Subject: Robot to carry dishes in our restaurants

Hello,

We run a chain of family restaurants, and our waiters walk most of the evening with full hands. We want a delivery robot that takes food from the kitchen to the tables by itself. We expect to buy 150 a year.

It should carry four table orders at once, kept apart, each up to 10 kg. Each order needs at least 340 x 400 mm of surface and 140 mm of headroom, between 250 and 900 mm above the floor. Guests take their dishes from the front or the back. A standing person must be able to read and touch a screen, yet the robot must stay under 1,450 mm tall. Two people lift it into a van, so 60 kg empty is the limit.

Our aisles narrow to 750 mm, and it must turn round in one. Floors are tile and wood, with 6 mm door strips and ramps of 5 degrees. It should travel at up to 1.2 m/s, work an 8 hour shift on one charge, and recharge without anyone plugging it in.

Anyone in front or behind must be able to stop it by hand, with switches to IEC 60947-5-1. Fully loaded, it should stop within 0.7 m from full speed, and it must hold on a ramp with its drives dead. Staff must still be able to wheel it away.

People will be rough with it. Parts must not break under 200 N on the screen, 200 N on a stop control or a 500 N knock low on the front. Soup will be spilt on it, and must not reach the electrics.

We aim at a price of 7,000 euros each, with no more than 30,000 euros of tooling.

Regards,
Operations, equipment purchasing

## Design

## What a full load asks

Four orders of 10 kg on a robot of about 52 kg make 92 kg, or 903 N. Three cases size the drive:

- **Ramp of 5 degrees:** 903 N x sin 5° = 79 N, or 3.3 N m at each of two wheels of 85 mm radius.
- **Door strip of 6 mm, from rest:** a rigidly held 50 mm caster wheel needs a push of 0.86 times its load. The front pair carries about 280 N, so the push is at most 241 N; sprung casters need less.
- **Stop from 1.2 m/s within 0.7 m:** at least 1.03 m/s², or 95 N.

The structure must take 200 N at the head, about 1 m above the base, and 40 kg of food.

## Four open levels and a base that turns on the spot

| Choice | Taken | Alternative, and why it loses |
|---|---|---|
| Carrying the orders | An arch of two side posts | One rear mast closes the back to guests; four corner posts double the posts and their covers |
| Post position | Foot near the front, leaning back 10.5° | Vertical posts there would hold the head right over the front casters' wheels, and the robot would tip forward sooner |
| Drive | Two wheels on the middle axle, four casters | A steered wheel in front turns the robot about a rear axle, and its front corners then sweep more than 750 mm |
| Wheel mounting | Each drive wheel on a sprung arm | Rigid wheels can lose the floor when the casters bridge a dip |
| Covers | Formed and heat-bent sheet | Injection tools for shells over a metre tall don't fit the tooling budget |

The farthest corners lie about 342 mm from the turning centre, so the robot turns in about 685 mm.

The lean brings the screen back over the base and tilts it towards a standing reader. It costs a lever: the trays' centre lies 162 mm behind the foot of the posts.

## Trays that stay above one another on a leaning arch

The trays lie at 287 mm and then every 165 mm. Mats measure 384 x 458 mm, and 160 mm stays clear above each. Because the posts lean, every tray meets them at another place. Five columns of holes in each flange let one tray serve all levels.

A tray hangs on dowels while its screws go in. It has 2 mm of play a side, which shims of 1 to 3 mm fill to suit the welded arch.

Each post is a steel tube of 60 x 20 x 2 mm, with a section modulus of about 4,000 mm³. The push gives 200 N x 1 m / 2 = 100 N m a post, and the food 392 N x 0.162 m / 2 = 32 N m. Together they give 33 MPa at the foot, against a yield of 235.

## Keeping the tyres on the floor

The frame stands on four rubber-sprung casters. Each hub motor trails on an arm, 100 mm behind its pivot, and the springs press 145 mm behind it.

- The coil spring is squeezed from 85 to 66.5 mm at about 2.7 N/mm: 50 N, or 72 N at the tyre. With the weight of motor and arm, each tyre carries about 110 N empty.
- A hollow rubber spring of 50 N/mm sits inside the coil. It starts 0.5 mm later and takes most of the payload, so a loaded tyre carries about 230 N.
- The tyre can fall 7.5 mm and rise 6 mm. Rubber ends the travel both ways.

| Each drive wheel | Needed | Available |
|---|---|---|
| Climbing 5° | 3.3 N m, plus rolling drag | 5 N m rated |
| 6 mm strip from rest | at most 10.2 N m | 13 N m peak |
| Holding on 5°, drives dead | 3.3 N m | 5 N m spring-applied brake |
| 1.2 m/s | 810°/s | 810°/s |

The strip asks for friction of at most 241 / 460 = 0.52 at the tyres, which dry tile should give. Direct-drive hub motors need no reducer or belt. Their bearings are inside, and flats on the 16 mm axle, clamped between arm and cap, take the torque.

## Stopping, and being wheeled away

Two 22 mm stop buttons face up: the front one on a steel tab, the rear one in a nylon housing screwed to a steel plate. Either cuts the drives and lets the brakes close. The brakes give 10 N m / 0.085 m = 118 N, or 1.3 m/s² at 92 kg, so the robot stops in 0.60 m including 30 ms of delay. A flush button at the back of the head frees the brakes only while it is held.

A flat battery can't free them, so eight 3 V lithium cells under the deck then feed the button. Under load they give 8 x 2.7 V, less 0.4 V for a diode, or 21.2 V, and the brakes open from 20 V. That is only 6% over, on an assumed cell voltage, which has to be measured on cold and part-used cells; below 2.55 V each, a ninth cell is needed. Two thirds of their 1.5 Ah last 1 Ah x 21.2 V / 10 W = 2.1 hours. They are renewed after such use, or every five years.

The rear button lies 99 mm behind the axle, ahead of the rear casters, so a hard press doesn't tip the robot.

Low in front, a contact edge sits on two bent flanges of the bottom plate. With 500 N on one flange, 500 N x 31 mm / 427 mm³ = 36 MPa.

## Materials and processes at 150 a year

| Pieces | Material | Process and what it asks |
|---|---|---|
| Side shells, post liners, crown | ABS | Vacuum formed, then routed; soft facets and draft |
| Skirt, sill, front panel, deck, rear shell | ABS, 3 mm | Laser-cut, bent hot; bends in one direction across the width |
| Chassis plates, pivot brackets | Mild steel S235 | Laser-cut, bent where needed; threads tapped or pressed in |
| Arch | Mild steel S235 | Sawn tube and laser-cut plates, welded in a jig, then coated |
| Trays | Aluminium 5052-H32, 2.5 mm | Laser-cut, folded, powder coated |
| Arms, axle caps | Aluminium 6061-T6 | Milled from bar |
| Spring seats | Aluminium 6061-T6 | Turned |
| Columns, spring guides | Free-cutting steel | Turned, tapped at both ends |
| Sensor pod, stop housing, crown saddle | PA12 | Nylon powder printing, no tool |

Only the five formed covers need large tools. Motors, casters, battery, driver, computers, screen, sensors and switches are bought.

## Power, leads and spilt soup

The battery holds 25.6 V x 25 Ah = 640 Wh, and the robot draws 56 W: 11.4 hours. A pack of 20 Ah would give 9.1 hours when new, but less than 8 once it had aged below 88% of its capacity. The battery lies low in the middle of the base, and its lid stands on four pillars of 26 mm. Two contacts at the back meet a charging dock, and an infrared receiver homes on it.

Power and stop leads climb one post, data leads the other, in clips behind the tubes. Motor leads leave the axles with slack and are clamped under the support plate.

The front panel and deck roof the electrics. A T-strip closes the joint between them, sponge strips rim the posts, and the deck laps outside the rear shell.

## Assembly and service

1. Casters, lidar, arms and motors go on the bottom plate, then driver, power board and battery box.
2. Columns and support plate follow, with the computer and control board.
3. The welded arch is screwed down, its leads are clipped in, the release's cells are stuck on the support plate, and the battery is lowered in.
4. Rear shell, liners and side shells go on, then front panel and deck.
5. The head is fitted, and the trays come last.

Two screws free the deck, which draws out backward over the fuses, the battery plug and the release's cells. The bottom tray's eight screws and the front panel's four give access to the computer and control board.

## Check against the brief

| Target | Verdict |
|---|---|
| Four orders, 10 kg each | Posts have margin; trays and their screws to be tested loaded |
| Dishes taken from front or back | Met: the posts stand at the sides |
| Screen for a standing person | Met: its centre is about 1,190 mm up, leaning back 21° |
| 340 x 400 mm, 140 mm headroom | Met: 384 x 458 mm, 160 mm |
| Surfaces at 250 to 900 mm | Met: 291 to 787 mm |
| Height under 1,450 mm | Met: 1,303 mm |
| Empty mass up to 60 kg | Met: estimated at 52 kg; to be weighed |
| Turn in 750 mm | Met: about 685 mm |
| 6 mm strips, 5° ramps | Met on torque with centred loads; grip to be tested. Missed on ramps with all dishes at the front, until they are moved back; the push that the front casters then need at a strip is still to be worked out |
| 1.2 m/s | Not yet shown with centred loads: the motors' 810°/s is just what it takes, so their speed under load on a low battery is to be confirmed, or a faster winding chosen. Missed with all dishes at the front, which hold it to 1.0 m/s until they are moved back |
| 8 hours | Met: 11.4 hours at 56 W with a new battery. At 80% of its capacity, when a pack is usually renewed, it still gives 25.6 V x 25 Ah x 0.8 / 56 W = 9.1 hours |
| Unattended charging | Contacts and receiver are on the robot; the dock is still to be designed, and docking to be tested |
| Stop within 0.7 m | 0.60 m with centred loads on the level. Down 5° the speed is held to 0.6 m/s: 0.6² / (2 x (118 - 79) N / 92 kg) + 0.6 x 0.03 = 0.44 m. Missed with all dishes at the front: about 0.8 m estimated. Speed must then be held to 1.0 m/s: 0.8 m x (1.0 / 1.2)² = 0.56 m |
| Hold on a ramp, drives dead | Met on torque with centred loads: 10 N m against 6.7; grip to be tested |
| Manual stops to IEC 60947-5-1 | Fitted front and rear; their 24 V rating to be confirmed for a full battery's 29 V |
| Wheel it away | Met by the brake release while the battery has charge. For a flat one it has cells of its own, for 2.1 hours, but that they keep the brakes open isn't shown yet |
| 200 N on screen and stops, 500 N in front | Posts and front flanges have margin; the rest to be tested |
| Spills | To be tested |
| 7,000 euros, 30,000 of tooling | Not costed: prices of the bought units and of the five forming tools have to be obtained before release; sheet covers, laser-cut steel and printed small parts serve it |

Weak points, and what must change:

- Strain sensors on the bottom plate feel a forward load. The robot then slows down and stays off ramps. Before it sets off, its screen asks for the dishes to be moved back, so that it can take them.
- Empty, it should stand a push of about 70 N on the screen. At 200 N the parts are meant to hold, but the robot tips. To stand that at 60 kg, its rear wheels would have to lie 200 N x 1.19 m / 589 N = 0.40 m behind its centre of mass, and half of the 750 mm turn is 0.375 m. The rear casters and the tail lie 30 mm farther back than the parts in the base need, which gives 510 N x 0.03 m / 1.19 m = 13 N of the 70, and a warning not to lean on the head is printed under the screen. That won't stop every guest, so the hazard stays open: the buyer must be asked whether the aisles allow a longer base with a wider turn.
- The lidar and the cameras don't see who stands behind it. Two ultrasonic sensors in the rear shell do that, and it reverses only a short way, at 0.3 m/s at most. With 0.1 s for a reading it then stops in 0.3² / (2 x 1.3) + 0.3 x 0.13 = 0.07 m. Only on the dock's infrared beam may it creep closer, at 0.05 m/s. A leg can stand beside that beam without breaking it, so the drives then push with no more than 40 N, or 40 N x 0.085 m / 2 = 1.7 N m each. How well the sensors notice legs and soft clothes is to be tested.
- It has no sensor for stairs, which must be closed off in its map. Looking straight down from the nose, one would find the edge less than 0.1 m before the front wheels do, and the robot needs 0.60 m to stop. This need is missed: a sensor that watches the floor at least 0.7 m ahead, and one for the back, have to be worked out and tried on dark and shiny floors.

The model that follows doesn't have the sensors for a drop, and they hold up its release.

design.py (build123d, millimetres) builds the pieces and their assembly, and ends with product, the parts list, where each made piece names the folder of its shop programs. Its other words: bodies: what moves as one, the first standing still; joins: how the copies of a body hold; joints: a tree, each at 0 in the pose drawn; stops: copies that meet at the end of a range; rolls: how it runs on the floor; springs: their two ends; cables: drawn only; order: each copy with the way it comes from, and how far; show: about six seconds of the product at work; along: threaded on before the wire is fixed; bends: pressed aside as the other moves; carries: the load of its use; yearly: how many are made in a year; spec: the ratings, loads, sizes and flows of such a product; drives: what moves each axis; tools: tool points with their payload. Part 1 of 3:

FILE: design.py
"""Restaurant delivery robot: four trays in a leaning arch on a two-wheel drive base.

The screen side (-y) is the front, +x is the robot's left, and the origin lies on the floor under the drive axle.
"""

import functools
from math import asin, copysign, cos, degrees, hypot, radians, sin, sqrt, tan

from build123d import *


SIDES = (1, -1)  # left, right
ON = (Align.CENTER, Align.CENTER, Align.MIN)
UNDER = (Align.CENTER, Align.CENTER, Align.MAX)
CLEAR = {3: 3.4, 4: 4.5, 5: 5.5, 6: 6.6, 8: 9}  # clearance holes
PITCH = {3: 0.5, 4: 0.7, 5: 0.8, 6: 1, 8: 1.25}
TAP_DRILL = {4: 3.3, 5: 4.2, 6: 5, 8: 6.8}
CLINCH_HOLE, CLINCH_BODY, STANDOFF_HOLE = {5: 6.4, 6: 8.7}, {5: (8.7, 2), 6: (11, 4)}, {3: 4.2, 4: 7.1}
RIVET_HOLE, RIVET_HEAD, RIVET_L = 6, 7, 8.5  # M4 blind rivet nut with a small countersunk head

# Outer form. In the frames ARCH, FACE and TAIL, z runs up the surface (s) and y backward (u).
FRONT_Y, LEAN = -262, 10.5
TAIL_Y, TAIL_LEAN = 269, 5  # tail and rear casters lie 30 farther back than the base's contents need, against a push on the screen
KINK_S, FACE_TILT = 1139, 10.5
ARCH = Pos(0, FRONT_Y, 0) * Rot(-LEAN, 0, 0)
FACE = ARCH * Pos(0, 0, KINK_S) * Rot(-FACE_TILT, 0, 0)
TAIL = Pos(0, TAIL_Y, 0) * Rot(TAIL_LEAN, 0, 0)
SIDE_X, RIM_X = 230, 217
SEAM = 0.8  # the white covers are separate pieces, and their seams take up forming and cutting
COVER_X = RIM_X - SEAM
POST_DEPTH, SHOULDER_S, CROWN_S = 98, 1277, 1334
CROWN_R = (RIM_X**2 + (CROWN_S - SHOULDER_S) ** 2) / (2 * (CROWN_S - SHOULDER_S))
CROWN_FACET, FACET_R = 10, 6
SKIRT_Z, DECK_Z, HOOD_Z = 30, 225, 265
FLARE_R, TAIL_R, HEEL_R = 160, 100, 30
SHEET, EDGE_R = 3, 6  # heat-bent ABS, and its outer bend radius
WALL, LINER_WALL, CROWN_WALL = 2.9, 2.7, 2.6  # vacuum-formed ABS

# Nose, deck and tail
SLOT_Z, SLOT_TOP, SLOT_END_Y, SLOT_BACK_Y = 79, 95, -172, -161
EAR_X = SIDE_X - WALL - SEAM
PANEL_S, PANEL_R, SILL_TOP = 150, 45, 200
SONAR_X, SONAR_S, REAR_SONAR_S = 139, 130, 82
BUMPER_X, BUMPER_S, BUMPER_H = 210, 31, 17
BUMPER_U, BUMPER_T = 10, 14  # it stands out by more than its 3 mm of switching travel
BUMPER_LEAD_X = 38
DECK_SEAM_Y, DECK_RISE, TAIL_SEAM_Z = -72, 38, 129
LAP, HEEL_BEND = 13, 50  # the deck laps over the rear shell, and sheds what is spilt
SEAM_GAP, SEAM_STEM, SEAM_FLANGE = 3.5, 5, (16, 2.5)  # a T-strip closes the joint of front panel and deck
SIDE_SEAL, SEAL_SQUEEZE, POST_SEAL, POST_SQUEEZE = (8, 8), 2.4, 8, 2.4
ARCH_Z, DISC_R, DISC_T, BEAD_R, BEAD_H = 90, 85, 2, 100, 4  # wheel arch: its cover and the raised rim
ARCH_FOOT_Z, ARCH_NOTCH = 45, 92
SPEAKER_X, SPEAKER_S, PANEL_X, PANEL_H = 88, 96, 148, 112
DOCK_S, DOCK_PITCH, CONTACT, CONTACT_SCREW_X = 96, 24, (80, 12, 5), 32
DOCK_T, DOCK_FLOOR, RECEIVER_X = 4, 2, 119
TERMINAL_X, TERMINAL_D, TERMINAL_L, LUG_T, WAVE_T = 21, 8, 10, 0.8, 0.5  # lug, sleeve and contact are clamped metal to metal

# Trays
TRAY_X, TRAY_L, TRAY_T, TRAY_CORNER = 198, 472, 2.5, 45
TRAY_Y, TRAY_Z, TRAY_PITCH, TRAYS = -12, 287, 165, 4
FLANGE_Y, FLANGE_H, FLANGE_RAKE, FLANGE_KNEE = 206, 36, 15, 30
LIP_X, LIP_H, HOLE_ROWS, FLANGE_HOLE = 135, 12, (14, 29), 6
MAT = (384, 458, 2)

# Chassis
PLATE_Z, PLATE_T, PLATE_X, PLATE_Y = 66, 4, 212, (-230, 249)
PLATE_TOP = PLATE_Z + PLATE_T
COLUMN_X, COLUMN_Y, COLUMN_D, COLUMN_L, COLUMN_THREAD = 198, 105, 16, 113, 16
SUPPORT_Z, SUPPORT_T, SUPPORT_Y = PLATE_TOP + COLUMN_L, 4, (-223.5, 140)
SUPPORT_TOP = SUPPORT_Z + SUPPORT_T
TAB_X, TAB_TOP, TAB_HOLES, DOCK_TAB = (170, 205), 133, (94, 116), 12  # they back the rear shell and its dock
CASTER_D, CASTER_H, CASTER_TRAIL, CASTER_PLATE, CASTER_HOLES, CASTER_T = 50, PLATE_Z, 20, 50, 38, 2.5
CASTER_X, CASTER_Y = 165, (-190, 200)
LINK_PIVOT, LINK_SWING, CASTER_RUBBER, RUBBER_Z = (-9, 36), (-4, 13), (16, 14, 12), 42  # a caster's wheel falls 2 and rises 7
BATTERY, BATTERY_Y, BOX_T, BOX_H, FOAM_T, LID_T, LID_EAR = (200, 150, 131), 15, 1.5, 50, 8, 2, 8
LID_RISE = 26  # the lid stands on pillars, over a pack that still lasts a shift when it has aged
LID_Z = SUPPORT_TOP + LID_RISE
RELEASE_PACK, RELEASE_PACK_AT, RELEASE_CELL = (40, 142, 14), (159, 62), (17, 34.5)  # cells that free the brakes when the battery is flat
HANDLE_WELL, HANDLE_BAR, PLUG_NOTCH = (100, 80, 35), (18, 10), (70, 30)
BATTERY_SOCKETS, BATTERY_SOCKET_Z = {"power": 15, "data": -15}, 92
LIDAR_Y, LIDAR_D, LIDAR_Z, HAT_T = -205, 60, 54, 2
DRIVER, DRIVER_AT = (150, 97, 31), (-45, 149)
COMPUTER, COMPUTER_AT = (154, 100, 38), (-50, -130)
POWER_BOARD, POWER_AT, POWER_PROP_X = (144, 100), (110, 152), -14
CONTROL_BOARD, CONTROL_AT = (92, 80), (122, -120)
BOARD_T, BOARD_CORNER, BOARD_INSET, BOARD_STANDOFF = 1.6, 3, 5, 14
POWER_Z, CONTROL_Z = PLATE_Z + BOARD_STANDOFF, SUPPORT_Z + BOARD_STANDOFF
POWER_SOCKETS = {"battery": (-57, 30), "driver": (-57, -14), "switch": (9, 14), "dock": (20, 42), "charger": (38, 42), "stop": (64, 30),
                 "head": (64, 14), "link": (64, -12), "computer": (52, -42), "left brake": (-33, -43), "right brake": (-45, -43),
                 "release": (49, 0), "left rear": (52, 42), "right rear": (-50, 42)}
CONTROL_SOCKETS = {"link": (18, 33), "can": (-8, 33), "battery": (-39, 20), "serial": (-39, 4), "bumper": (-39, -12), "right sonar": (-22, -33),
                   "left sonar": (-4, -33), "right gauge": (18, -33), "left gauge": (39, -12), "receiver": (39, 4)}
CLAMP_X, CLAMP_Y, CLAMP_ARM, CLAMP_T, MOTOR_LEAD = 112, 40, 12, 1.5, 7  # strain relief of the motor leads
WAYS, WAY_D = [(145, -32), (-145, -32), (56, -150)], 30  # cable ways in the support plate
GAUGE, GAUGE_X, GAUGE_Y = (10, 26, 4), 180, -130  # strain sensors, where a front caster's load bends the bottom plate

# Drive and suspension. The frame stands on four rubber-sprung casters, and each hub motor trails on an arm of its own. Its coil spring
# keeps 44% of the empty weight on the tyres and follows a dip; the rubber helper spring inside it takes most of the payload, and damps.
# Loaded, the tyres carry 52%, and climb a 7 mm sill from rest with about 230 N of the drives' 306.
WHEEL_R, WHEEL_W, WHEEL_X = 85, 45, 177
HUB_R, AXLE_D, AXLE_FLATS, AXLE_L, COLLAR_L = 70, 16, 14, 40, 7  # 6.5 inch hub motor
ARM_X, ARM_W, ARM_H, ARM_FILLET, ARM_PLAY = 150, 40, 22, 9, 3
ARM_NOSE, SEAT_BLOCK, SEAT_GROOVE = 13, 46, 6
PIVOT_Y, PIVOT_Z, PIN_D, BUSH_D, BUSH_FLANGE = -100, 46, 10, 14, 1.5
CLEVIS_T, CLEVIS_L, CLEVIS_GAP, CLEVIS_SCREWS = 3, 56, ARM_W + 2 * BUSH_FLANGE + 0.5, 19
CAP_TAIL, CAP_H, CAP_GAP, CAP_SCREWS = 64, 19, 0.5, 16
GUIDE_Y, GUIDE_D, GUIDE_L, GUIDE_SLOT, DROOP_PAD = 45, 10, 92, (20, 11.5), (25, 3)
SPRING_D, SPRING_WIRE, SPRING_COILS, SPRING_FREE, SPRING_SEAT = 30, 2.5, 7, 85, 2
SEAT_D, SEAT_T, SEAT_SPIGOT, BUFFER = 34, 4, (24, 6), (22, 60)
SWING = (-4.3, 3.6)  # the tyre falls 7.5 and rises 6
BLOCK_TOP = WHEEL_R - AXLE_FLATS / 2 + SEAT_GROOVE
CAP_Z = BLOCK_TOP + CAP_GAP
SPRING_Z = CAP_Z + CAP_H - SPRING_SEAT
SPRING_L = PLATE_TOP + GUIDE_L + SEAT_SPIGOT[1] - SPRING_Z

# Arch skeleton
TUBE_T, TUBE_R, TUBE_H = 2, 3, 20
UPRIGHT_X, UPRIGHT_W, UPRIGHT_U, UPRIGHT_TOP = 205, 60, POST_DEPTH / 2, 1170
RAIL_W, RAIL_Y, FOOT_BOLTS = 40, (-207, 140), (-128, -75, 75, 128)
RAIL_X, RAIL_TOP = UPRIGHT_X + TUBE_H - RAIL_W, SUPPORT_TOP + TUBE_H
FOOT_BEAM_Y = RAIL_Y[0] + TUBE_H / 2
GUSSET_X, GUSSET_T, GUSSET_Y, GUSSET_Z = 217.5, 4, -25, 335
PAD_T, PAD_EDGE = 5, 7.5
SHIM_T, SHIM_GRIP = UPRIGHT_X - PAD_T - TRAY_X, 8  # a tray goes in with this play a side; shims of 1 to 3, picked to suit the welded arch, fill it
DOWEL_D, DOWEL_L, DOWEL_PLAY = 4, 16, 1
BOSS_S, BOSS_D, BOSS_PILOT = (400, 735, 1070), 14, 2.8
SHELL_FLOAT = 2  # each way; the front block places a shell, and its other fixings leave room for forming, welding and warmth
BOSS_L = SIDE_X - WALL - UPRIGHT_X - TUBE_T
BLOCK, BLOCK_Y, BLOCK_SCREW_X = (30, 20, 16), (-135, 150), 204
ENTRY_S = 250
CLIP_S, CLIP_BORE, CLIP_WALL = (430, 650, 870, 1090), 9, 1
LOOM_X, LOOM_U = UPRIGHT_X + TUBE_H / 2, UPRIGHT_U + UPRIGHT_W / 2 + CLIP_WALL + CLIP_BORE / 2  # the leads lie behind the uprights

# Header
SCREEN, SCREEN_S, SCREEN_EARS = (165, 100), 71, (188, 80)
GLASS_T, BRACKET_T, SCREEN_STANDOFF, SCREEN_BACK = 3, 2, 8, 12.5
DISPLAY_BOARD, DISPLAY_S, DISPLAY_BOSS = (100, 64), 81, 5
BEAM_W, BEAM_U, BEAM_SCREWS, POD_SCREW_X = 40, 50, (120, 180), 55
BEAM_S, FLOOR_S, FLOOR_END = KINK_S + BRACKET_T, KINK_S - SHEET, 80
POD_TOP, POD_FOOT, POD_H, POD_WALL, POD_U = (156, 88), (112, 62), 60, 2.5, (49, 52)
CAMERA, CAMERA_SCREWS = (90, 25, 25), 22.5
CAMERA_DIP, CAMERA_DROP, CAMERA_DEPTH = 30, 25, 20  # it looks down until its view grazes the top tray
WINDOW, WINDOW_DROP = (86, 24), 37
SADDLE_X, SADDLE_WALL, SADDLE_SCREWS, SADDLE_REAR = 100, 4, (60, 158), (93, 1296)
LENS_U, LENS_D, LENS_BOARD_S, LENS_HOLES = 66, 14, 1312, 12
STOP_HOLE, STOP_X, STOP_U, REAR_STOP_S = 22.3, 150, 68, 1245  # 22 mm panel device to IEC 60947-5-1
HOUSING, HOUSING_WALL, HOUSING_SCREWS, REAR_STOP_Y = (76, 60, 40, 66), 3, (28, 1230), 38
STOP_WAY_S, STOP_WAY_D, VENTS_AT = 1223, 20, (65, 1225)
BACK_SCREW_X, AERIAL_AT = 150, (140, 1240)
RELEASE_AT, RELEASE_D, RELEASE_DEPTH = (110, 1184), 16, 26  # brake release, under the thumb of whoever pushes the robot
BEAM_TOP, BACK_U = BEAM_S + TUBE_H, POST_DEPTH - SHEET
CHEEK_X, CHEEK_T, CHEEK_RIM = 176, 5, 10
STOP_PLATE_X, STOP_PLATE_T, STOP_WINDOW = 50, 3, 32
STOP_TAB_W, STOP_TAB_LEG, STOP_SINK = 32, 24, 4


def slope(angle):
    return tan(radians(angle))


def front(z, u=0):
    """y at height z of the plane that lies u behind the leaning front."""
    return FRONT_Y + u / cos(radians(LEAN)) + z * slope(LEAN)


def tail(z, depth=0):
    return TAIL_Y - depth / cos(radians(TAIL_LEAN)) - z * slope(TAIL_LEAN)


def face_u(s):
    return (s - KINK_S) * slope(FACE_TILT)


def crown_s(x, depth=0):
    return CROWN_S - CROWN_R + sqrt((CROWN_R - depth) ** 2 - x * x)


def point(frame, x, u, s):
    return (frame * Pos(x, u, s)).position


def arch_yz(u, s):
    return tuple(point(ARCH, 0, u, s))[1:]


def pattern(centre, width, length):
    return [(centre[0] + i * width / 2, centre[1] + j * length / 2) for i in SIDES for j in SIDES]


def pairs(*spots):
    """Each spot, and its twin on the other side."""
    return [(side * spot[0], *spot[1:]) for side in SIDES for spot in spots]


def symmetric(half):
    """The corners of half an outline, and back along their mirror image."""
    return half + [(-a, *rest) for a, *rest in half[::-1]]


def board_holes(size, centre=(0, 0)):
    return pattern(centre, size[0] - 2 * BOARD_INSET, size[1] - 2 * BOARD_INSET)


UP, DOWN, TO_FRONT, TO_REAR = Rot(0, 0, 0), Rot(180, 0, 0), Rot(90, 0, 0), Rot(-90, 0, 0)
OUTWARD = {side: Rot(0, 90 * side, 0) for side in SIDES}

# Hole patterns that several pieces share
CASTERS = [spot for y in CASTER_Y for spot in pairs((CASTER_X, y))]
CASTER_BOLTS = [spot for centre in CASTERS for spot in pattern(centre, CASTER_HOLES, CASTER_HOLES)]
COLUMNS = pattern((0, 0), 2 * COLUMN_X, 2 * COLUMN_Y)
CLEVIS_BOLTS = pattern((0, PIVOT_Y), 2 * ARM_X, 2 * CLEVIS_SCREWS)
BOX_BOLTS = pattern((0, 0), 150, 100)
LID_BOLTS = pattern((0, 0), BATTERY[0] + 44, 140)
DRIVER_BOLTS = pattern((0, 0), DRIVER[0] - 8, 70)
COMPUTER_BOLTS = pattern((0, 0), COMPUTER[0] - 10, 76)
HAT_BOLTS, LIDAR_BOLTS = pattern((0, 0), 100, 24), pattern((0, 0), 34, 26)
BUMPER_BOLTS, BUMPER_BOLT_S = pairs((75,), (195,)), BUMPER_S + 9
SKIRT_BOLTS, HANGERS = pairs((70, -180), (197, -200)), pairs((100, -215))
HOOD_FRONT, HOOD_REAR = pairs((150, FOOT_BEAM_Y)), pairs((174, -92))
DECK_RESTS, DECK_REAR = pairs((174, -50)), pairs((60, 116))  # the deck's front only lies on its pillars, under the seam's strip
FOOT_HOLES = pairs(*[(COLUMN_X, y) for y in FOOT_BOLTS])
BLOCK_BOLTS = pairs(*[(BLOCK_SCREW_X, y) for y in BLOCK_Y])
TAB_BOLTS = pairs(*[(sum(TAB_X) / 2, s) for s in TAB_HOLES])
CONTACT_BOLTS = pattern((0, 0), 2 * CONTACT_SCREW_X, DOCK_PITCH)
TERMINALS = [(TERMINAL_X, side * DOCK_PITCH / 2) for side in SIDES]
REAR_SONARS = pairs((PANEL_X, REAR_SONAR_S))
BEAM_BOLTS = pairs(*[(x, BEAM_U) for x in BEAM_SCREWS])
POD_BOLTS = pairs((POD_SCREW_X, BEAM_U))
BACK_BOLTS = pairs((BACK_SCREW_X, BEAM_S + TUBE_H / 2))
DISPLAY_BOLTS = board_holes(DISPLAY_BOARD)
POWER_HOLES = board_holes(POWER_BOARD) + [(POWER_PROP_X, side * (POWER_BOARD[1] / 2 - BOARD_INSET)) for side in SIDES]
CLAMP_BOLTS = pairs((CLAMP_X + CLAMP_ARM, CLAMP_Y))

# The arch leans and the trays don't, so each level takes the next pair of the flange's five columns of holes.
HOLE_STEP = TRAY_PITCH * slope(LEAN)
LEVELS = [TRAY_Z + level * TRAY_PITCH for level in range(TRAYS)]
PAD_H = sum(HOLE_ROWS) / 2
PADS = [(front(z + PAD_H, UPRIGHT_U), z + PAD_H) for z in LEVELS]
PAD_HOLES = [(side * HOLE_STEP / 2 + (h - PAD_H) * slope(LEAN), h - PAD_H) for side in SIDES for h in HOLE_ROWS]
TRAY_BOLTS = [(y + a, z + b) for y, z in PADS for a, b in PAD_HOLES]
# A tray slides in over each pad's rear dowel and under its front one, and hangs there until it is screwed on, rear screws first.
DOWEL_HEIGHTS = (-DOWEL_D / 2, FLANGE_H + DOWEL_PLAY + DOWEL_D / 2)
PAD_DOWELS = [(side * HOLE_STEP / 2 + (h - PAD_H) * slope(LEAN), h - PAD_H) for side, h in zip(SIDES, DOWEL_HEIGHTS)]
TRAY_DOWELS = [(y + a, z + b) for y, z in PADS for a, b in PAD_DOWELS]
FLANGE_HOLES = [(front(TRAY_Z + h, UPRIGHT_U) + (k - 0.5) * HOLE_STEP - TRAY_Y, h) for k in range(TRAYS + 1) for h in HOLE_ROWS]

# Outlines, as corners (a, b, radius), anticlockwise
FLARE = (front(DECK_Z, POST_DEPTH), DECK_Z, FLARE_R)
SIDE_OUTLINE = [(front(SKIRT_Z), SKIRT_Z, 7), (tail(SKIRT_Z), SKIRT_Z, HEEL_R), (tail(DECK_Z), DECK_Z, TAIL_R), FLARE,
                (*arch_yz(POST_DEPTH, SHOULDER_S), 18), (*arch_yz(face_u(SHOULDER_S), SHOULDER_S), 18), (*arch_yz(0, KINK_S), 60)]
LINER_OUTLINE = [(front(DECK_Z - 70), DECK_Z - 70, 22), (120, DECK_Z - 70, 22), (120, DECK_Z, 22), FLARE,
                 (*arch_yz(POST_DEPTH, KINK_S + 50), 22), (*arch_yz(0, KINK_S + 50), 22)]
FLARE_Y = FLARE[0] + FLARE_R / slope((90 - LEAN) / 2)
DECK_KNEE_Y = FLARE_Y - FLARE_R * slope(DECK_RISE / 2)
LINER_X = UPRIGHT_X - LINER_WALL
POD_RAKE, POD_TILT = 15, LEAN + CAMERA_DIP
POD_FRONT = Pos(0, POD_U[0] - POD_TOP[1] / 2, 0) * Rot(POD_RAKE, 0, 0)
CAMERA_AT = POD_FRONT * Pos(0, CAMERA_DEPTH, -CAMERA_DROP) * Rot(POD_TILT - POD_RAKE, 0, 0) * Pos(0, 0, -CAMERA[2] / 2)
HOUSING_AT = ARCH * Pos(0, POST_DEPTH, REAR_STOP_S) * Rot(LEAN, 0, 0)  # level, so that a press goes down into the wheels
STOP_TILT = degrees(asin(STOP_X / CROWN_R))
FRONT_STOP = Pos(STOP_X, STOP_U, crown_s(STOP_X)) * Rot(0, STOP_TILT, 0) * Pos(0, 0, -STOP_SINK)


def beside(corners, by, closed=True, least=0):
    """The same corners moved sideways: to the left of their run, which is inward on an outline."""
    spots, moved = [Vector(*corner[:2]) for corner in corners], []
    for k, (spot, corner) in enumerate(zip(spots, corners)):
        into, out = (spot - spots[k - 1]).normalized(), (spots[(k + 1) % len(spots)] - spot).normalized()
        if not closed:
            into, out = (out, out) if k == 0 else (into, into) if k == len(spots) - 1 else (into, out)
        spot = spot + Vector(-into.Y - out.Y, into.X + out.X) * by / (1 + into.dot(out))
        moved.append((spot.X, spot.Y, *(max(r - copysign(1, into.cross(out).Z) * by, least) for r in corner[2:])))
    return moved


def outline(corners, plane=Plane.XY):
    """A sketch through corners, each rounded by its radius if it has one."""
    with BuildSketch(plane) as sketch:
        Polygon(*[corner[:2] for corner in corners], align=None)
        for corner in corners:
            if corner[2:]:
                fillet(sketch.vertices().sort_by_distance(corner[:2])[0], corner[2])
    return sketch.sketch


def bent(path, thickness, plane=Plane.YZ):
    """The section of a bent sheet that lies to the left of path."""
    return outline(path + beside(path, thickness, closed=False)[::-1], plane)


def turned(corners):
    """The half section (r, z) of a round piece."""
    return outline(corners, Plane.XZ)


def arched(half_width, foot, top, plane):
    """A panel with a straight foot and an arched top, whose height at x is top(x)."""
    with BuildSketch(plane) as sketch:
        with BuildLine():
            ThreePointArc((-half_width, top(half_width)), (0, top(0)), (half_width, top(half_width)))
            Polyline((half_width, top(half_width)), (half_width, foot), (-half_width, foot), (-half_width, top(half_width)))
        make_face()
    return sketch.sketch


def facing(frame, depth=0):
    """The sketch plane (x, s) that lies depth behind the origin of a frame; its normal points forward."""
    return Plane(frame * Pos(0, depth, 0) * TO_FRONT)


def mirrored(piece):
    with BuildPart() as twin:
        add(mirror(piece, Plane.YZ, mode=Mode.PRIVATE))
    return twin.part


# ---------------------------------------------------------------- formed covers

def dish(corners, rim_x, face_x, wall=0, past=0):
    """A flat face with a soft 45 degree facet all round; with wall, the room inside it, which runs past the rim."""
    way, shift, least = copysign(1, face_x - rim_x), wall * sqrt(2), 7 - 0.7 * wall
    depth = abs(face_x - rim_x) - wall
    rim, face = beside(corners, shift, least=least), beside(corners, shift + depth, least=least)
    rim = [tuple(a + (a - b) * past / depth for a, b in zip(*corner)) for corner in zip(rim, face)]
    with BuildPart() as body:
        loft([outline(rim, Plane.YZ.offset(rim_x - way * past)), outline(face, Plane.YZ.offset(face_x - way * wall))], ruled=True)
        fillet(body.faces().sort_by(Axis.X)[-1 if way > 0 else 0].edges(), FACET_R - wall)
    return body.part


def side_body(wall=0, past=0):
    """The side shell as a solid, with the raised rim of its wheel arch."""
    run = (BEAD_R - DISC_R - 1) / BEAD_H
    shrink = wall * (hypot(1, run) - run)
    with BuildPart() as bead:
        with Locations(Plane.YZ.offset(SIDE_X - wall - 1) * Pos(0, ARCH_Z)):
            Cone(BEAD_R + run - shrink, DISC_R + 1 - shrink, BEAD_H + 1, align=ON)
        split(bisect_by=Plane((SIDE_X + BEAD_H - wall, 0, ARCH_FOOT_Z - 0.5), z_dir=(-1, 0, 1)))
    with BuildPart() as body:
        add(dish(SIDE_OUTLINE, RIM_X, SIDE_X, wall, past))
        add(bead.part)
    return body.part


def side_cuts():
    """Lidar slot and tyre notch of a side shell, in (y, z)."""
    with BuildSketch() as cuts:
        with Locations((SLOT_END_Y - 45, (SLOT_Z + SLOT_TOP) / 2)):
            RectangleRounded(90, SLOT_TOP - SLOT_Z, 4)
        with Locations((0, ARCH_FOOT_Z - 13)):
            RectangleRounded(2 * ARCH_NOTCH, 26, 4)
    return cuts.sketch


@functools.cache
def make_left_shell():
    with BuildPart() as shell:
        add(side_body())
        add(side_body(WALL, 1), mode=Mode.SUBTRACT)
        extrude(Plane.YZ.offset(RIM_X - 1) * side_cuts(), 30, mode=Mode.SUBTRACT)
    return shell.part


def make_right_shell():
    return mirrored(make_left_shell())


def pad_outline(play=0):
    half, ends = HOLE_STEP / 2 + PAD_EDGE + play, [b - side * (PAD_EDGE + play) for side, (_, b) in zip(SIDES, PAD_DOWELS)]
    return [(side * half + end * slope(LEAN), end, 3 + play) for side, end in ((1, ends[1]), (-1, ends[1]), (-1, ends[0]), (1, ends[0]))]


def liner_body(wall=0, past=0):
    return dish(LINER_OUTLINE, COVER_X, LINER_X, wall, past)


def liner_windows():
    with BuildSketch() as windows:
        with Locations(PADS):
            add(outline(pad_outline(3)))
    return windows.sketch


LINER_ENDS = (HOOD_Z + SEAM, FLOOR_S - SEAM)  # z of its foot, s of its top


@functools.cache
def make_left_liner():
    with BuildPart() as liner:
        add(liner_body())
        add(liner_body(LINER_WALL, 1), mode=Mode.SUBTRACT)
        split(bisect_by=Plane.XY.offset(LINER_ENDS[0]))
        split(bisect_by=Plane(ARCH * Pos(0, 0, LINER_ENDS[1])), keep=Keep.BOTTOM)
        extrude(Plane.YZ.offset(LINER_X - 1) * liner_windows(), 2 * LINER_WALL, mode=Mode.SUBTRACT)
        with Locations([Plane.YZ * Pos(*arch_yz(UPRIGHT_U, s), LINER_X) for s in BOSS_S]):
            Hole(CLEAR[4] / 2, 2 * LINER_WALL)
    return liner.part


def make_right_liner():
    return mirrored(make_left_liner())


def crown_edge(x):
    """u of the crown's front edge."""
    return face_u(crown_s(x) - CROWN_FACET)


def crown_body(wall=0, past=4, half_width=RIM_X + 8):
    """The crown as a solid in the frame ARCH, run out past its edges; with wall, the room under it."""
    sections = []
    for k in range(-4, 5):
        x = k * half_width / 4
        steep = x * x / (CROWN_R**2 - x * x)
        top = crown_s(x) - wall * sqrt(1 + steep)
        edge = crown_s(x) - CROWN_FACET - wall * sqrt(2 + steep)
        near, far = crown_edge(x), POST_DEPTH
        sections.append(outline([(near - past, edge - past), (far + past, edge - past), (far - top + edge, top, FACET_R - wall), (near + top - edge, top, FACET_R - wall)], Plane.YZ.offset(x)))
    with BuildPart() as body:
        loft(sections)
    return body.part


def make_crown():
    with BuildPart() as crown:
        add(crown_body(past=8))
        add(crown_body(CROWN_WALL, 8, RIM_X + 12), mode=Mode.SUBTRACT)
        extrude(arched(COVER_X, POST_DEPTH, crown_edge, Plane.XY.offset(KINK_S)), CROWN_S, mode=Mode.INTERSECT)
        with Locations((0, LENS_U, CROWN_S)):
            Hole(LENS_D / 2 + 0.5, 6)
        with Locations(FRONT_STOP):
            Hole(STOP_WINDOW / 2, 2 * STOP_SINK)
    return crown.part


# ---------------------------------------------------------------- cut and heat-bent covers

def panel_outline(play=0):
    """The black front panel, with its rounded lower corners."""
    x, s, r = COVER_X + 3 + play, PANEL_S - play, PANEL_R + play
    return outline([(-x, s, r), (x, s, r), (x, 300), (-x, 300)], facing(ARCH))


def slot_ear(z, back):
    """Roof and floor of the lidar slot reach out sideways to the shells: the corners in plan, at height z."""
    start = front(z) + EDGE_R + 2
    return [(COVER_X, start), (EAR_X, start + EAR_X - COVER_X), (EAR_X, back)]


def make_sill():
    with BuildPart() as sill:
        extrude(bent([(front(SILL_TOP), SILL_TOP), (front(SLOT_TOP), SLOT_TOP, EDGE_R), (SLOT_BACK_Y - SHEET, SLOT_TOP)], SHEET), COVER_X, both=True)
        extrude(outline(symmetric(slot_ear(SLOT_TOP, SLOT_BACK_Y - SHEET)), Plane.XY.offset(SLOT_TOP)), SHEET)
        extrude(panel_outline(SEAM), 5, both=True, mode=Mode.SUBTRACT)
        with Locations([ARCH * Pos(x, 0, SONAR_S) * TO_FRONT for x in (SONAR_X, -SONAR_X)]):
            Hole(6.1, 5)
        with Locations([(x, y, SLOT_TOP) for x, y in HANGERS]):
            Hole(CLEAR[4] / 2, 5)
    return sill.part


def make_skirt():
    """Its back wall rises behind the sill."""
    floor = SLOT_Z - SHEET
    with BuildPart() as skirt:
        path = [(SLOT_BACK_Y - SHEET, SLOT_TOP + SHEET), (SLOT_BACK_Y - SHEET, SLOT_Z, EDGE_R - SHEET), (front(SLOT_Z), SLOT_Z, EDGE_R), (front(SKIRT_Z + 1), SKIRT_Z + 1)]
        extrude(bent(path, SHEET), EAR_X, both=True)
        half = [(COVER_X, FRONT_Y), *slot_ear(floor, 0)]
        extrude(outline(symmetric(half)), SLOT_TOP, mode=Mode.INTERSECT)
        with BuildSketch(facing(ARCH)):
            with Locations((0, BUMPER_S)):
                Rectangle(2 * (BUMPER_X + SEAM), 2 * (BUMPER_H + SEAM))
        extrude(amount=5, both=True, mode=Mode.SUBTRACT)
        with Locations((0, LIDAR_Y, floor)):
            Hole(LIDAR_D / 2 + 0.5, 5)
        with Locations([(x, y, floor) for x, y in SKIRT_BOLTS]):
            Hole(CLEAR[4] / 2, 5)
    return skirt.part


def make_hood():
    """The lower front panel, bent back under the first tray. Its top is flat, so that it draws out forward under the liners."""
    with BuildPart() as hood:
        extrude(bent([(DECK_SEAM_Y, HOOD_Z), (front(HOOD_Z), HOOD_Z, EDGE_R), (front(PANEL_S - 10), PANEL_S - 10)], SHEET), COVER_X, both=True)
        extrude(panel_outline(), 200, both=True, mode=Mode.INTERSECT)
        with BuildSketch(Plane.XY.offset(HOOD_Z)):
            with Locations(pairs((UPRIGHT_X - 1 + 20, front(HOOD_Z, 16) + 100))):
                Rectangle(40, 200)
        extrude(amount=2 * SHEET, both=True, mode=Mode.SUBTRACT)
        with Locations([(x, y, HOOD_Z) for x, y in HOOD_FRONT + HOOD_REAR]):
            Hole(CLEAR[4] / 2, 5)
    return hood.part


def deck_path():
    """From its tail, which hangs outside the rear shell, to its front edge."""
    brow, out = DECK_KNEE_Y - (HOOD_Z - DECK_Z) / slope(DECK_RISE), -SHEET - SEAM
    return [(tail(TAIL_SEAM_Z, out), TAIL_SEAM_Z), (tail(DECK_Z, out), DECK_Z, TAIL_R), (DECK_KNEE_Y, DECK_Z, FLARE_R), (brow, HOOD_Z, EDGE_R), (DECK_SEAM_Y + SEAM_GAP, HOOD_Z)]


def make_deck():
    """Two screws free it, and it draws out backward under the trays, to the fuses, the battery's plug and the release's cells."""
    with BuildPart() as deck:
        extrude(bent(deck_path(), SHEET), COVER_X, both=True)
        with Locations([(x, y, DECK_Z) for x, y in DECK_REAR]):
            Hole(CLEAR[4] / 2, 5)
    return deck.part


def make_rear_shell():
    """Its heel follows the side shells part of the way round, and ends clear of the swinging casters."""
    top, run = TAIL_SEAM_Z + LAP, HEEL_R * slope(HEEL_BEND / 2)
    knee = TAIL * Pos(0, 0, SKIRT_Z / cos(radians(TAIL_LEAN)) + HEEL_R * slope(45 + TAIL_LEAN / 2) - run)
    end, corner = point(knee * Rot(-HEEL_BEND, 0, 0), 0, 0, -run - 4), knee.position
    with BuildPart() as shell:
        extrude(bent([(end.Y, end.Z), (corner.Y, corner.Z, HEEL_R), (tail(top), top)], SHEET), COVER_X, both=True)
        with BuildSketch(facing(TAIL)):
            with Locations(TAB_BOLTS + shifted(CONTACT_BOLTS, (0, DOCK_S))):
                Circle(CLEAR[4] / 2)
            with Locations(shifted(TERMINALS, (0, DOCK_S))):
                Circle(TERMINAL_D / 2 + 0.5)
            with Locations((RECEIVER_X, PANEL_H), *REAR_SONARS):
                Circle(6.1)
            with Locations((-PANEL_X, PANEL_H)):
                Circle(STOP_HOLE / 2)  # main switch
            with Locations((PANEL_X, PANEL_H)):
                Circle(8.1)  # GX16 charge socket
            with Locations(pairs((SPEAKER_X, SPEAKER_S))):
                Circle(1.75)
                with PolarLocations(7, 6):
                    Circle(1.75)
                with PolarLocations(14, 12):
                    Circle(1.75)
        extrude(amount=5, both=True, mode=Mode.SUBTRACT)
    return shell.part


def make_wheel_cover():
    with BuildPart() as cover:
        with BuildSketch():
            Circle(DISC_R)
            split(bisect_by=Plane((0, ARCH_FOOT_Z - ARCH_Z, 0), z_dir=(0, 1, 0)))
        extrude(amount=DISC_T)
    return cover.part


def crown_lip(x):
    """s just under the crown's lip."""
    return crown_s(x) - CROWN_FACET - CROWN_WALL * sqrt(2 + x * x / (CROWN_R**2 - x * x)) - SEAM


def face_top(x):
    return (crown_lip(x) - KINK_S) / cos(radians(FACE_TILT))


def make_header_face():
    """A warning not to lean on the head is printed on it in white, under the screen."""
    with BuildPart() as panel:
        extrude(arched(COVER_X, 1, face_top, Plane.XY), GLASS_T)
        with Locations((0, SCREEN_S)):
            Box(SCREEN[0] + 1, SCREEN[1] + 1, 10, mode=Mode.SUBTRACT)
    return panel.part


def make_header_floor():
    notch = UPRIGHT_U - UPRIGHT_W / 2 - 3
    with BuildPart() as floor:
        half = [(COVER_X, 0), (COVER_X, notch), (UPRIGHT_X - 1, notch), (UPRIGHT_X - 1, FLOOR_END), (6, FLOOR_END), (6, FLOOR_END - 9, 3)]
        extrude(outline(symmetric(half)), SHEET)
        with Locations(BEAM_BOLTS + POD_BOLTS):
            Hole(CLEAR[4] / 2)
    return floor.part


def make_header_back():
    with BuildPart() as back:
        extrude(bent([(FLOOR_END + SEAM, FLOOR_S), (POST_DEPTH, FLOOR_S, EDGE_R), (POST_DEPTH, CROWN_S)], SHEET), COVER_X, both=True)
        extrude(arched(RIM_X, FLOOR_S - 1, crown_lip, Plane.XZ), -POST_DEPTH - 1, mode=Mode.INTERSECT)
        with BuildSketch(Plane.XY.offset(FLOOR_S)):
            with Locations(pairs((COVER_X, FLOOR_END))):
                RectangleRounded(2 * (COVER_X - LOOM_X + CLIP_BORE / 2 + 1), 2 * (LOOM_U + CLIP_BORE / 2 + 1 - FLOOR_END), 3)  # way for the leads
        extrude(amount=SHEET, mode=Mode.SUBTRACT)
        with BuildSketch(Plane.XZ.offset(-POST_DEPTH)):
            with Locations(BACK_BOLTS + pairs(SADDLE_REAR, HOUSING_SCREWS)):
                Circle(CLEAR[4] / 2)
            with Locations((0, STOP_WAY_S)):
                Circle(STOP_WAY_D / 2)
            with Locations(RELEASE_AT):
                Circle(RELEASE_D / 2 + 0.1)
            with Locations(pairs(VENTS_AT)):
                with GridLocations(9, 0, 5, 1):
                    SlotOverall(50, 3.5, rotation=90)  # vents
        extrude(amount=5, both=True, mode=Mode.SUBTRACT)
    return back.part


# ---------------------------------------------------------------- printed pieces

def pod_body(wall=0):
    """The sensor pod as a solid under z = 0; with wall, the room inside it."""
    with BuildPart() as body:
        for size, u, z, radius in ((POD_TOP, POD_U[0], 0, 20), (POD_FOOT, POD_U[1], wall - POD_H, 18)):
            with BuildSketch(Pos(0, u, z)):
                RectangleRounded(size[0] - (2.1 if z == 0 else 1.4) * wall, size[1] - (2 if z == 0 else 1.6) * wall, radius - wall)
        loft()
        fillet(body.faces().sort_by(Axis.Z)[0].edges(), 9 - wall)
    return body.part


def make_pod():
    with BuildPart() as inside:
        with Locations(POD_BOLTS):
            Cylinder(6.5, POD_H, align=UNDER)
        with Locations([CAMERA_AT * Pos(x, 5, 0) for x in (CAMERA_SCREWS, -CAMERA_SCREWS)]):
            Cylinder(6, POD_H, align=UNDER)
        add(pod_body(POD_WALL / 2), mode=Mode.INTERSECT)
    with BuildPart() as pod:
        add(pod_body())
        add(pod_body(POD_WALL), mode=Mode.SUBTRACT)
        add(inside.part)
        with BuildSketch(facing(POD_FRONT * Pos(0, 0, -WINDOW_DROP))):
            RectangleRounded(*WINDOW, 6)  # camera window
        extrude(amount=2 * POD_WALL, both=True, mode=Mode.SUBTRACT)
        with Locations(POD_BOLTS):
            Hole(CLEAR[4] / 2, 6)
        with Locations([(x, u, -4) for x, u in POD_BOLTS]):
            Cylinder(4.5, POD_H, align=UNDER, mode=Mode.SUBTRACT)
        for x in (CAMERA_SCREWS, -CAMERA_SCREWS):
            with Locations(CAMERA_AT * Pos(x, 5, 0)):
                Hole(CLEAR[3] / 2, 6)
            with Locations(CAMERA_AT * Pos(x, 5, -4)):
                Cylinder(3.5, POD_H, align=UNDER, mode=Mode.SUBTRACT)
    return pod.part


def make_saddle():
    """Carries the crown, the ceiling camera and the top of the back cover; in the frame ARCH."""
    face = ARCH.inverse() * FACE
    wall_u = GLASS_T + SCREEN_STANDOFF
    foot, top = point(face, 0, wall_u, SADDLE_SCREWS[1] - 12), point(face, 0, wall_u, SADDLE_SCREWS[1] + 24)
    back, glue = POST_DEPTH - SHEET, CROWN_WALL + 0.1
    wall = [(top.Y + 6, CROWN_S), (top.Y + 6, top.Z + 6), (top.Y, top.Z), (foot.Y, foot.Z)]
    with BuildPart() as room:
        extrude(outline(beside(wall, SADDLE_WALL, closed=False) + [(foot.Y + SADDLE_WALL, KINK_S), (POST_DEPTH, KINK_S), (POST_DEPTH, CROWN_S)], Plane.YZ), SADDLE_X, both=True)
        extrude(arched(SADDLE_X - 3, KINK_S, lambda x: crown_s(x, glue + 3), Plane.XZ), -POST_DEPTH, mode=Mode.INTERSECT)
    with BuildPart() as saddle:
        side = wall + [(back, foot.Z), (back, SADDLE_REAR[1] + 8), (back - 12, SADDLE_REAR[1] + 20), (back - 12, CROWN_S)]
        extrude(outline(side, Plane.YZ), SADDLE_X, both=True)
        extrude(arched(SADDLE_X + 1, KINK_S, lambda x: crown_s(x, glue), Plane.XZ), -POST_DEPTH, mode=Mode.INTERSECT)
        add(room.part, mode=Mode.SUBTRACT)
        with Locations([Pos(x, back, s) * TO_REAR for x, s in pairs(SADDLE_REAR)]):
            Box(12, 10, 20, align=UNDER)
        with Locations([(i * LENS_HOLES, LENS_U + i * LENS_HOLES, LENS_BOARD_S) for i in SIDES]):
            Cylinder(3, CROWN_S - LENS_BOARD_S - glue - 1, align=ON)
            Hole(0.85, 9)
        with Locations((0, LENS_U, CROWN_S)):
            Hole(LENS_D / 2 + 0.5, 8)
        with Locations([face * Pos(x, wall_u, s) * TO_FRONT for x, s in pairs(SADDLE_SCREWS)]):
            Hole(CLEAR[3] / 2, 5)
        with Locations([Pos(x, back, s) * TO_REAR for x, s in pairs(SADDLE_REAR)]):
            Hole(BOSS_PILOT / 2, 16)
    return saddle.part


def housing_body(wall=0):
    """The rear stop button's housing as a solid, run on into the header; with wall, the room inside it."""
    width, reach, drop, foot = HOUSING
    with BuildPart() as body:
        extrude(outline(beside([(-20, -foot, 6), (reach, -drop, 10), (reach, 0, 6), (-20, 0, 6)], wall), Plane.YZ), width / 2 - wall, both=True)
        fillet(body.faces().filter_by(Axis.X).edges(), 4 - wall)
    return body.part


def make_stop_housing():
    """Holds the rear stop button upright; in the frame HOUSING_AT."""
    screws = [HOUSING_AT.inverse() * ARCH * Pos(x, POST_DEPTH, s) * TO_REAR for x, s in pairs(HOUSING_SCREWS)]
    with BuildPart() as bosses:
        with Locations(screws):
            Cylinder(7.5, 2 * HOUSING[1], align=ON)
        add(housing_body(HOUSING_WALL / 2), mode=Mode.INTERSECT)
    with BuildPart() as housing:
        add(housing_body())
        add(housing_body(HOUSING_WALL), mode=Mode.SUBTRACT)
        add(bosses.part)
        split(bisect_by=Plane(screws[0]))
        with Locations(screws):
            Hole(CLEAR[4] / 2, 6)
        with Locations([at * Pos(0, 0, 4) for at in screws]):
            Cylinder(4.5, 2 * HOUSING[1], align=ON, mode=Mode.SUBTRACT)
        with Locations((0, REAR_STOP_Y)):
            Hole(STOP_HOLE / 2, HOUSING_WALL + 1)
    return housing.part


def make_dock_insulator():
    with BuildPart() as block:
        with BuildSketch():
            RectangleRounded(CONTACT[0] + 14, DOCK_PITCH + CONTACT[1] + 14, 12)
        extrude(amount=DOCK_T)
        chamfer(block.faces().sort_by(Axis.Z)[-1].edges(), 1.5)
        with BuildSketch(Plane.XY.offset(DOCK_FLOOR)):
            with GridLocations(0, DOCK_PITCH, 1, 2):
                SlotOverall(CONTACT[0] + 0.6, CONTACT[1] + 0.6)
        extrude(amount=DOCK_T, mode=Mode.SUBTRACT)
        with Locations(CONTACT_BOLTS):
            Hole(CLEAR[4] / 2)
        with Locations(TERMINALS):
            Hole(TERMINAL_D / 2 + 0.5)
    return block.part


# ---------------------------------------------------------------- trays

def make_tray():
    bend = 2 * TRAY_T
    with BuildPart() as flange:
        extrude(bent([(TRAY_X - 10, 0), (TRAY_X, 0, bend), (TRAY_X, FLANGE_H)], TRAY_T, Plane.XZ), FLANGE_Y, both=True)
        side = [(-FLANGE_Y, -1), (FLANGE_Y, -1), (FLANGE_Y, bend + 1), (FLANGE_KNEE, FLANGE_H, 20), (FLANGE_RAKE - FLANGE_Y, FLANGE_H, 4), (-FLANGE_Y, bend + 1)]
        extrude(outline(side, Plane.YZ), TRAY_X + 1, mode=Mode.INTERSECT)
        with Locations([Plane.YZ * Pos(y, z, TRAY_X) for y, z in FLANGE_HOLES]):
            Hole(FLANGE_HOLE / 2, 4)
    with BuildPart() as lip:
        extrude(bent([(TRAY_L / 2 - 10, 0), (TRAY_L / 2, 0, bend), (TRAY_L / 2, LIP_H)], TRAY_T), LIP_X, both=True)
        chamfer(lip.faces().sort_by(Axis.Z)[-1].edges().filter_by(Axis.Y), 3)
    with BuildPart() as tray:
        with BuildSketch():
            RectangleRounded(2 * TRAY_X, TRAY_L - 2 * bend, TRAY_CORNER)
            Rectangle(2 * (TRAY_X - bend), TRAY_L, mode=Mode.INTERSECT)
        extrude(amount=TRAY_T)
        add([flange.part, mirrored(flange.part), lip.part, lip.part.rotate(Axis.Z, 180)])
    return tray.part


def make_tray_shim():
    """A comb that is pushed from behind over the four started screws; its origin is the middle of a pad."""
    half, low, high = HOLE_STEP / 2 + PAD_EDGE, 2 * TRAY_T - PAD_H, FLANGE_H - PAD_H
    with BuildPart() as shim:
        extrude(outline([(y + z * slope(LEAN), z, 1.5) for y, z in ((-half, low), (half + SHIM_GRIP, low), (half + SHIM_GRIP, high), (-half, high))]), SHIM_T)
        with BuildSketch():
            with Locations([(y - half, z) for y, z in PAD_HOLES[:len(HOLE_ROWS)]]):
                SlotCenterToCenter(2 * half, FLANGE_HOLE)
        extrude(amount=SHIM_T, mode=Mode.SUBTRACT)
    return shim.part


def make_mat():
    with BuildPart() as mat:
        with BuildSketch():
            RectangleRounded(*MAT[:2], TRAY_CORNER - 3)
        extrude(amount=MAT[2])
    return mat.part


# ---------------------------------------------------------------- chassis

def shifted(spots, by):
    return [(x + by[0], y + by[1]) for x, y in spots]


def bottom_taps():
    """Tapped holes of the bottom plate, by thread."""
    return {4: shifted(BOX_BOLTS, (0, BATTERY_Y)) + shifted(DRIVER_BOLTS, DRIVER_AT) + shifted(HAT_BOLTS, (0, LIDAR_Y))}


def make_bottom_plate():
    """The arms run under it; their axle blocks rise through the wheel openings."""
    bend, inner, way = 2 * PLATE_T, ARM_X - ARM_W / 2 - ARM_PLAY, SEAT_BLOCK / 2 + 8
    with BuildPart() as plate:
        half = [(LIDAR_D / 2 + 2, PLATE_Y[0]), (PLATE_X, PLATE_Y[0], 4), (PLATE_X, -WHEEL_R - 7, 4), (WHEEL_X - 4, -WHEEL_R - 7, 4), (WHEEL_X - 4, -way, 4), (inner, -way, 4),
                (inner, way, 4), (WHEEL_X - 4, way, 4), (WHEEL_X - 4, WHEEL_R + 7, 4), (PLATE_X, WHEEL_R + 7, 4), (PLATE_X, PLATE_Y[1], 4)]
        bay = [(10, SLOT_BACK_Y + 30, 8), (10, LIDAR_Y + LIDAR_D / 2 + 2, 4), (LIDAR_D / 2 + 2, LIDAR_Y + LIDAR_D / 2 + 2, 12)]
        extrude(outline(symmetric(bay + half), Plane.XY.offset(PLATE_Z)), PLATE_T)
        nose = [(PLATE_Y[0] + 5, PLATE_TOP), (front(PLATE_TOP, BUMPER_U), PLATE_TOP, bend), arch_yz(BUMPER_U, BUMPER_S)]
        tab = [(PLATE_Y[1] - 5, PLATE_Z), (tail(PLATE_Z, SHEET), PLATE_Z, bend), (tail(TAB_TOP, SHEET), TAB_TOP)]
        for side in SIDES:
            extrude(bent(nose, PLATE_T, Plane.YZ.offset(side * 45)), side * (TAB_X[1] - 45))
            extrude(bent(tab, PLATE_T, Plane.YZ.offset(side * TAB_X[0])), side * (TAB_X[1] - TAB_X[0]))
        extrude(bent(tab, PLATE_T), DOCK_TAB, both=True)
        with BuildSketch(Plane.XY.offset(PLATE_Z)):
            with Locations(pairs((BLOCK_SCREW_X, BLOCK_Y[1]))):
                SlotCenterToCenter(2 * SHELL_FLOAT, CLEAR[4], rotation=90)
        extrude(amount=PLATE_T, mode=Mode.SUBTRACT)
        holes = {CLINCH_HOLE[5]: CASTER_BOLTS, CLINCH_HOLE[6]: CLEVIS_BOLTS, CLEAR[8]: COLUMNS, CLEAR[6]: pairs((ARM_X, GUIDE_Y)), CLEAR[4]: pairs((BLOCK_SCREW_X, BLOCK_Y[0])),
                 STANDOFF_HOLE[4]: SKIRT_BOLTS, STANDOFF_HOLE[3]: shifted(POWER_HOLES, POWER_AT), **bottom_taps()}
        for d, spots in holes.items():
            with Locations([(x, y, PLATE_Z) for x, y in spots]):
                Hole(d / 2, 5)
        with Locations([ARCH * Pos(x, BUMPER_U, BUMPER_BOLT_S) * TO_FRONT for x, in BUMPER_BOLTS]):
            Hole(CLEAR[4] / 2, 5)
        with Locations([TAIL * Pos(x, -SHEET, s) * TO_REAR for x, s in TAB_BOLTS]):
            Hole(2, 5)
    return plate.part


def support_taps():
    return {4: shifted(LID_BOLTS, (0, BATTERY_Y)) + shifted(COMPUTER_BOLTS, COMPUTER_AT) + HOOD_REAR + DECK_RESTS + DECK_REAR + CLAMP_BOLTS}

def make_support_plate():
    with BuildPart() as plate:
        with BuildSketch():
            with Locations((0, sum(SUPPORT_Y) / 2)):
                RectangleRounded(2 * PLATE_X, SUPPORT_Y[1] - SUPPORT_Y[0], 6)
            with Locations((0, BATTERY_Y)):
                RectangleRounded(BATTERY[0] + 8, BATTERY[1] + 8, 6, mode=Mode.SUBTRACT)
            with Locations((0, BATTERY_Y + BATTERY[1] / 2 + 4)):
                RectangleRounded(PLUG_NOTCH[0], 2 * PLUG_NOTCH[1], 8, mode=Mode.SUBTRACT)  # fingers reach the battery's plugs
        extrude(amount=SUPPORT_T)
        holes = {CLINCH_HOLE[6]: FOOT_HOLES, CLEAR[8]: COLUMNS, CLEAR[4]: HANGERS, WAY_D: WAYS, STANDOFF_HOLE[3]: board_holes(CONTROL_BOARD, CONTROL_AT), **support_taps()}
        for d, spots in holes.items():
            with Locations(spots):
                Hole(d / 2)
    return plate.part


def tapped(size, depth, z, way):
    """Corners (r, z) of a blind tapped hole, from the drill's point out to its mouth at z; way is the way out."""
    core, floor = TAP_DRILL[size] / 2, depth + 4 * PITCH[size]
    return [(0, z - way * (floor + core * slope(20))), (core, z - way * floor), (core, z - way * depth), (size / 2, z - way * depth), (size / 2, z)]


def tapped_rod(d, length, size, depth):
    r = d / 2
    with BuildPart() as rod:
        revolve(turned(tapped(size, depth, 0, -1) + [(r - 0.5, 0), (r, 0.5), (r, length - 0.5), (r - 0.5, length)] + tapped(size, depth, length, 1)[::-1]))
    return rod.part


def make_column():
    return tapped_rod(COLUMN_D, COLUMN_L, 8, COLUMN_THREAD)


def make_battery_box():
    bend, (w, l) = 2 * BOX_T, (size / 2 + 0.5 + BOX_T for size in BATTERY[:2])
    with BuildPart() as box:
        Box(2 * (w - bend), 2 * (l - bend), BOX_T, align=ON)
        for angle, across, along in ((0, l, w), (90, w, l), (180, l, w), (270, w, l)):
            wall = bent([(across - 10, 0), (across, 0, bend), (across, BOX_H)], BOX_T, Plane(Rot(0, 0, angle) * Plane.YZ.location))
            extrude(wall, along - bend - 3, both=True)
        fillet(box.edges().group_by(Axis.Z)[-1].filter_by(lambda edge: edge.length < 2 * BOX_T), 6)
        with Locations(BOX_BOLTS):
            Hole(CLEAR[4] / 2)
    return box.part


def make_battery_pad():
    with BuildPart() as pad:
        with BuildSketch():
            RectangleRounded(BATTERY[0] - 14, BATTERY[1] - 14, 8)
            with Locations(BOX_BOLTS):
                Circle(7, mode=Mode.SUBTRACT)
        extrude(amount=FOAM_T)
    return pad.part


def make_battery_lid():
    x, y = LID_BOLTS[0]
    end, waist = BATTERY[1] / 2 + 9, BATTERY[0] / 2 + 10
    ear = [(waist, y - LID_EAR, 4), (x + LID_EAR, y - LID_EAR, 6), (x + LID_EAR, end, 6)]
    with BuildPart() as lid:
        extrude(outline(symmetric([(a, -b, r) for a, b, r in ear[::-1]] + ear)), LID_T)
        with Locations(LID_BOLTS):
            Hole(CLEAR[4] / 2)
    return lid.part


def make_lidar_bracket():
    inner, rise, end = LIDAR_D / 2 + 3, PLATE_Z - LIDAR_Z + HAT_T, HAT_BOLTS[0][0] + 8
    with BuildPart() as bracket:
        half = [(inner + HAT_T, 0, 2 * HAT_T), (inner + HAT_T, rise - HAT_T, HAT_T), (end, rise - HAT_T)]
        extrude(bent([(-x, *rest) for x, *rest in half[::-1]] + half, HAT_T, Plane.XZ), 21, both=True)
        with Locations(LIDAR_BOLTS):
            Hole(CLEAR[3] / 2)
        with Locations(HAT_BOLTS):
            Hole(CLEAR[4] / 2)
    return bracket.part


def make_contact():
    with BuildPart() as contact:
        with BuildSketch():
            SlotOverall(*CONTACT[:2])
        extrude(amount=CONTACT[2])
        with Locations(*pairs((CONTACT_SCREW_X, 0)), (TERMINAL_X, 0)):
            Hole(2)
    return contact.part


def circuit_board(size, holes):
    with BuildPart() as board:
        with BuildSketch():
            RectangleRounded(*size, BOARD_CORNER)
        extrude(amount=BOARD_T)
        with Locations(holes):
            Hole(1.6)
    return board.part


def make_power_board():
    return circuit_board(POWER_BOARD, POWER_HOLES)


def make_control_board():
    return circuit_board(CONTROL_BOARD, board_holes(CONTROL_BOARD))


# ---------------------------------------------------------------- suspension

AXLE = (-PIVOT_Y, WHEEL_R - PIVOT_Z)  # y and z from the pivot
GROOVE_W, CAP_THREAD = AXLE_D + 0.2, 17
CAP_GROOVE = WHEEL_R + AXLE_FLATS / 2 - CAP_Z
PIN_GRIP = CLEVIS_GAP + 2 * CLEVIS_T + 0.6
PIN_HEAD, PIN_GROOVE, PIN_END, PIN_PLAY = (14, 3), (8, 1.1), 3.5, 0.05
GUIDE_THREAD = 18


def arm_outline():
    """In (y, z) from the pivot; the block at its tail rises to the axle."""
    half, near, far, top = ARM_H / 2, AXLE[0] - SEAT_BLOCK / 2, AXLE[0] + SEAT_BLOCK / 2, BLOCK_TOP - PIVOT_Z
    return outline([(-ARM_NOSE, -half, ARM_FILLET), (far, -half, ARM_FILLET), (far, top), (near, top), (near, half, ARM_FILLET), (-ARM_NOSE, half, ARM_FILLET)], Plane.YZ)


def make_arm():
    """Its origin is the pivot."""
    with BuildPart() as tap:
        revolve(turned(tapped(6, CAP_THREAD, 0, 1) + [(0, 0)]))
    with BuildPart() as arm:
        extrude(arm_outline(), ARM_W / 2, both=True)
        with Locations((0, *AXLE)):
            Box(ARM_W, GROOVE_W, AXLE_FLATS, mode=Mode.SUBTRACT)
        with Locations([OUTWARD[side] * Pos(0, 0, ARM_W / 2) for side in SIDES]):
            CounterSinkHole(BUSH_D / 2, BUSH_D / 2 + 0.3, ARM_W / 2, 90)
        with Locations([(0, AXLE[0] + side * CAP_SCREWS, BLOCK_TOP - PIVOT_Z) for side in SIDES]):
            add(tap.part, mode=Mode.SUBTRACT)
    return arm.part


def make_axle_cap():
    """Draws the axle's flats down on the arm, and its tail takes both springs and the droop stop; its underside, z = 0, stays clear of the arm."""
    with BuildPart() as cap:
        with Locations((0, (CAP_TAIL - SEAT_BLOCK / 2) / 2)):
            Box(ARM_W, CAP_TAIL + SEAT_BLOCK / 2, CAP_H, align=ON)
        Box(ARM_W, GROOVE_W, CAP_GROOVE, align=ON, mode=Mode.SUBTRACT)
        with GridLocations(0, 2 * CAP_SCREWS, 1, 2):
            Hole(CLEAR[6] / 2)
        with BuildSketch():
            with Locations((0, GUIDE_Y)):
                SlotOverall(*GUIDE_SLOT, rotation=90)
        extrude(amount=CAP_H, mode=Mode.SUBTRACT)
        with Locations((0, GUIDE_Y, CAP_H)):
            Hole(SPRING_D / 2 + 0.5, SPRING_SEAT)
    return cap.part


def make_clevis():
    """It hangs under the bottom plate."""
    half, rise, eye = CLEVIS_GAP / 2 + CLEVIS_T, PLATE_Z - PIVOT_Z, 12
    with BuildPart() as clevis:
        extrude(bent([(-half, rise + eye), (-half, 0, 2 * CLEVIS_T), (half, 0, 2 * CLEVIS_T), (half, rise + eye)], CLEVIS_T, Plane.XZ), CLEVIS_L / 2, both=True)
        cheek = [(CLEVIS_L / 2, -1), (CLEVIS_L / 2, 14, 4), (eye, rise + eye, 10)]
        extrude(outline(symmetric(cheek), Plane.YZ), half + 1, both=True, mode=Mode.INTERSECT)
        with Locations(Plane.YZ * Pos(0, rise)):
            Hole(PIN_D / 2)
        with GridLocations(0, 2 * CLEVIS_SCREWS, 1, 2):
            Hole(CLEAR[6] / 2)
    return clevis.part


def pin_profile():
    r, head, groove = (PIN_D - PIN_PLAY) / 2, PIN_HEAD[0] / 2, PIN_GROOVE[0] / 2
    end = PIN_GRIP + PIN_GROOVE[1] + PIN_END
    return [(0, -PIN_HEAD[1]), (head - 0.5, -PIN_HEAD[1]), (head, 0.5 - PIN_HEAD[1]), (head, 0), (r, 0), (r, PIN_GRIP), (groove, PIN_GRIP),
            (groove, PIN_GRIP + PIN_GROOVE[1]), (r, PIN_GRIP + PIN_GROOVE[1]), (r, end - 1), (r - 1, end), (0, end)]


def make_pivot_pin():
    with BuildPart() as pin:
        revolve(turned(pin_profile()))  # groove for an E-clip DIN 6799 - 8
    return pin.part
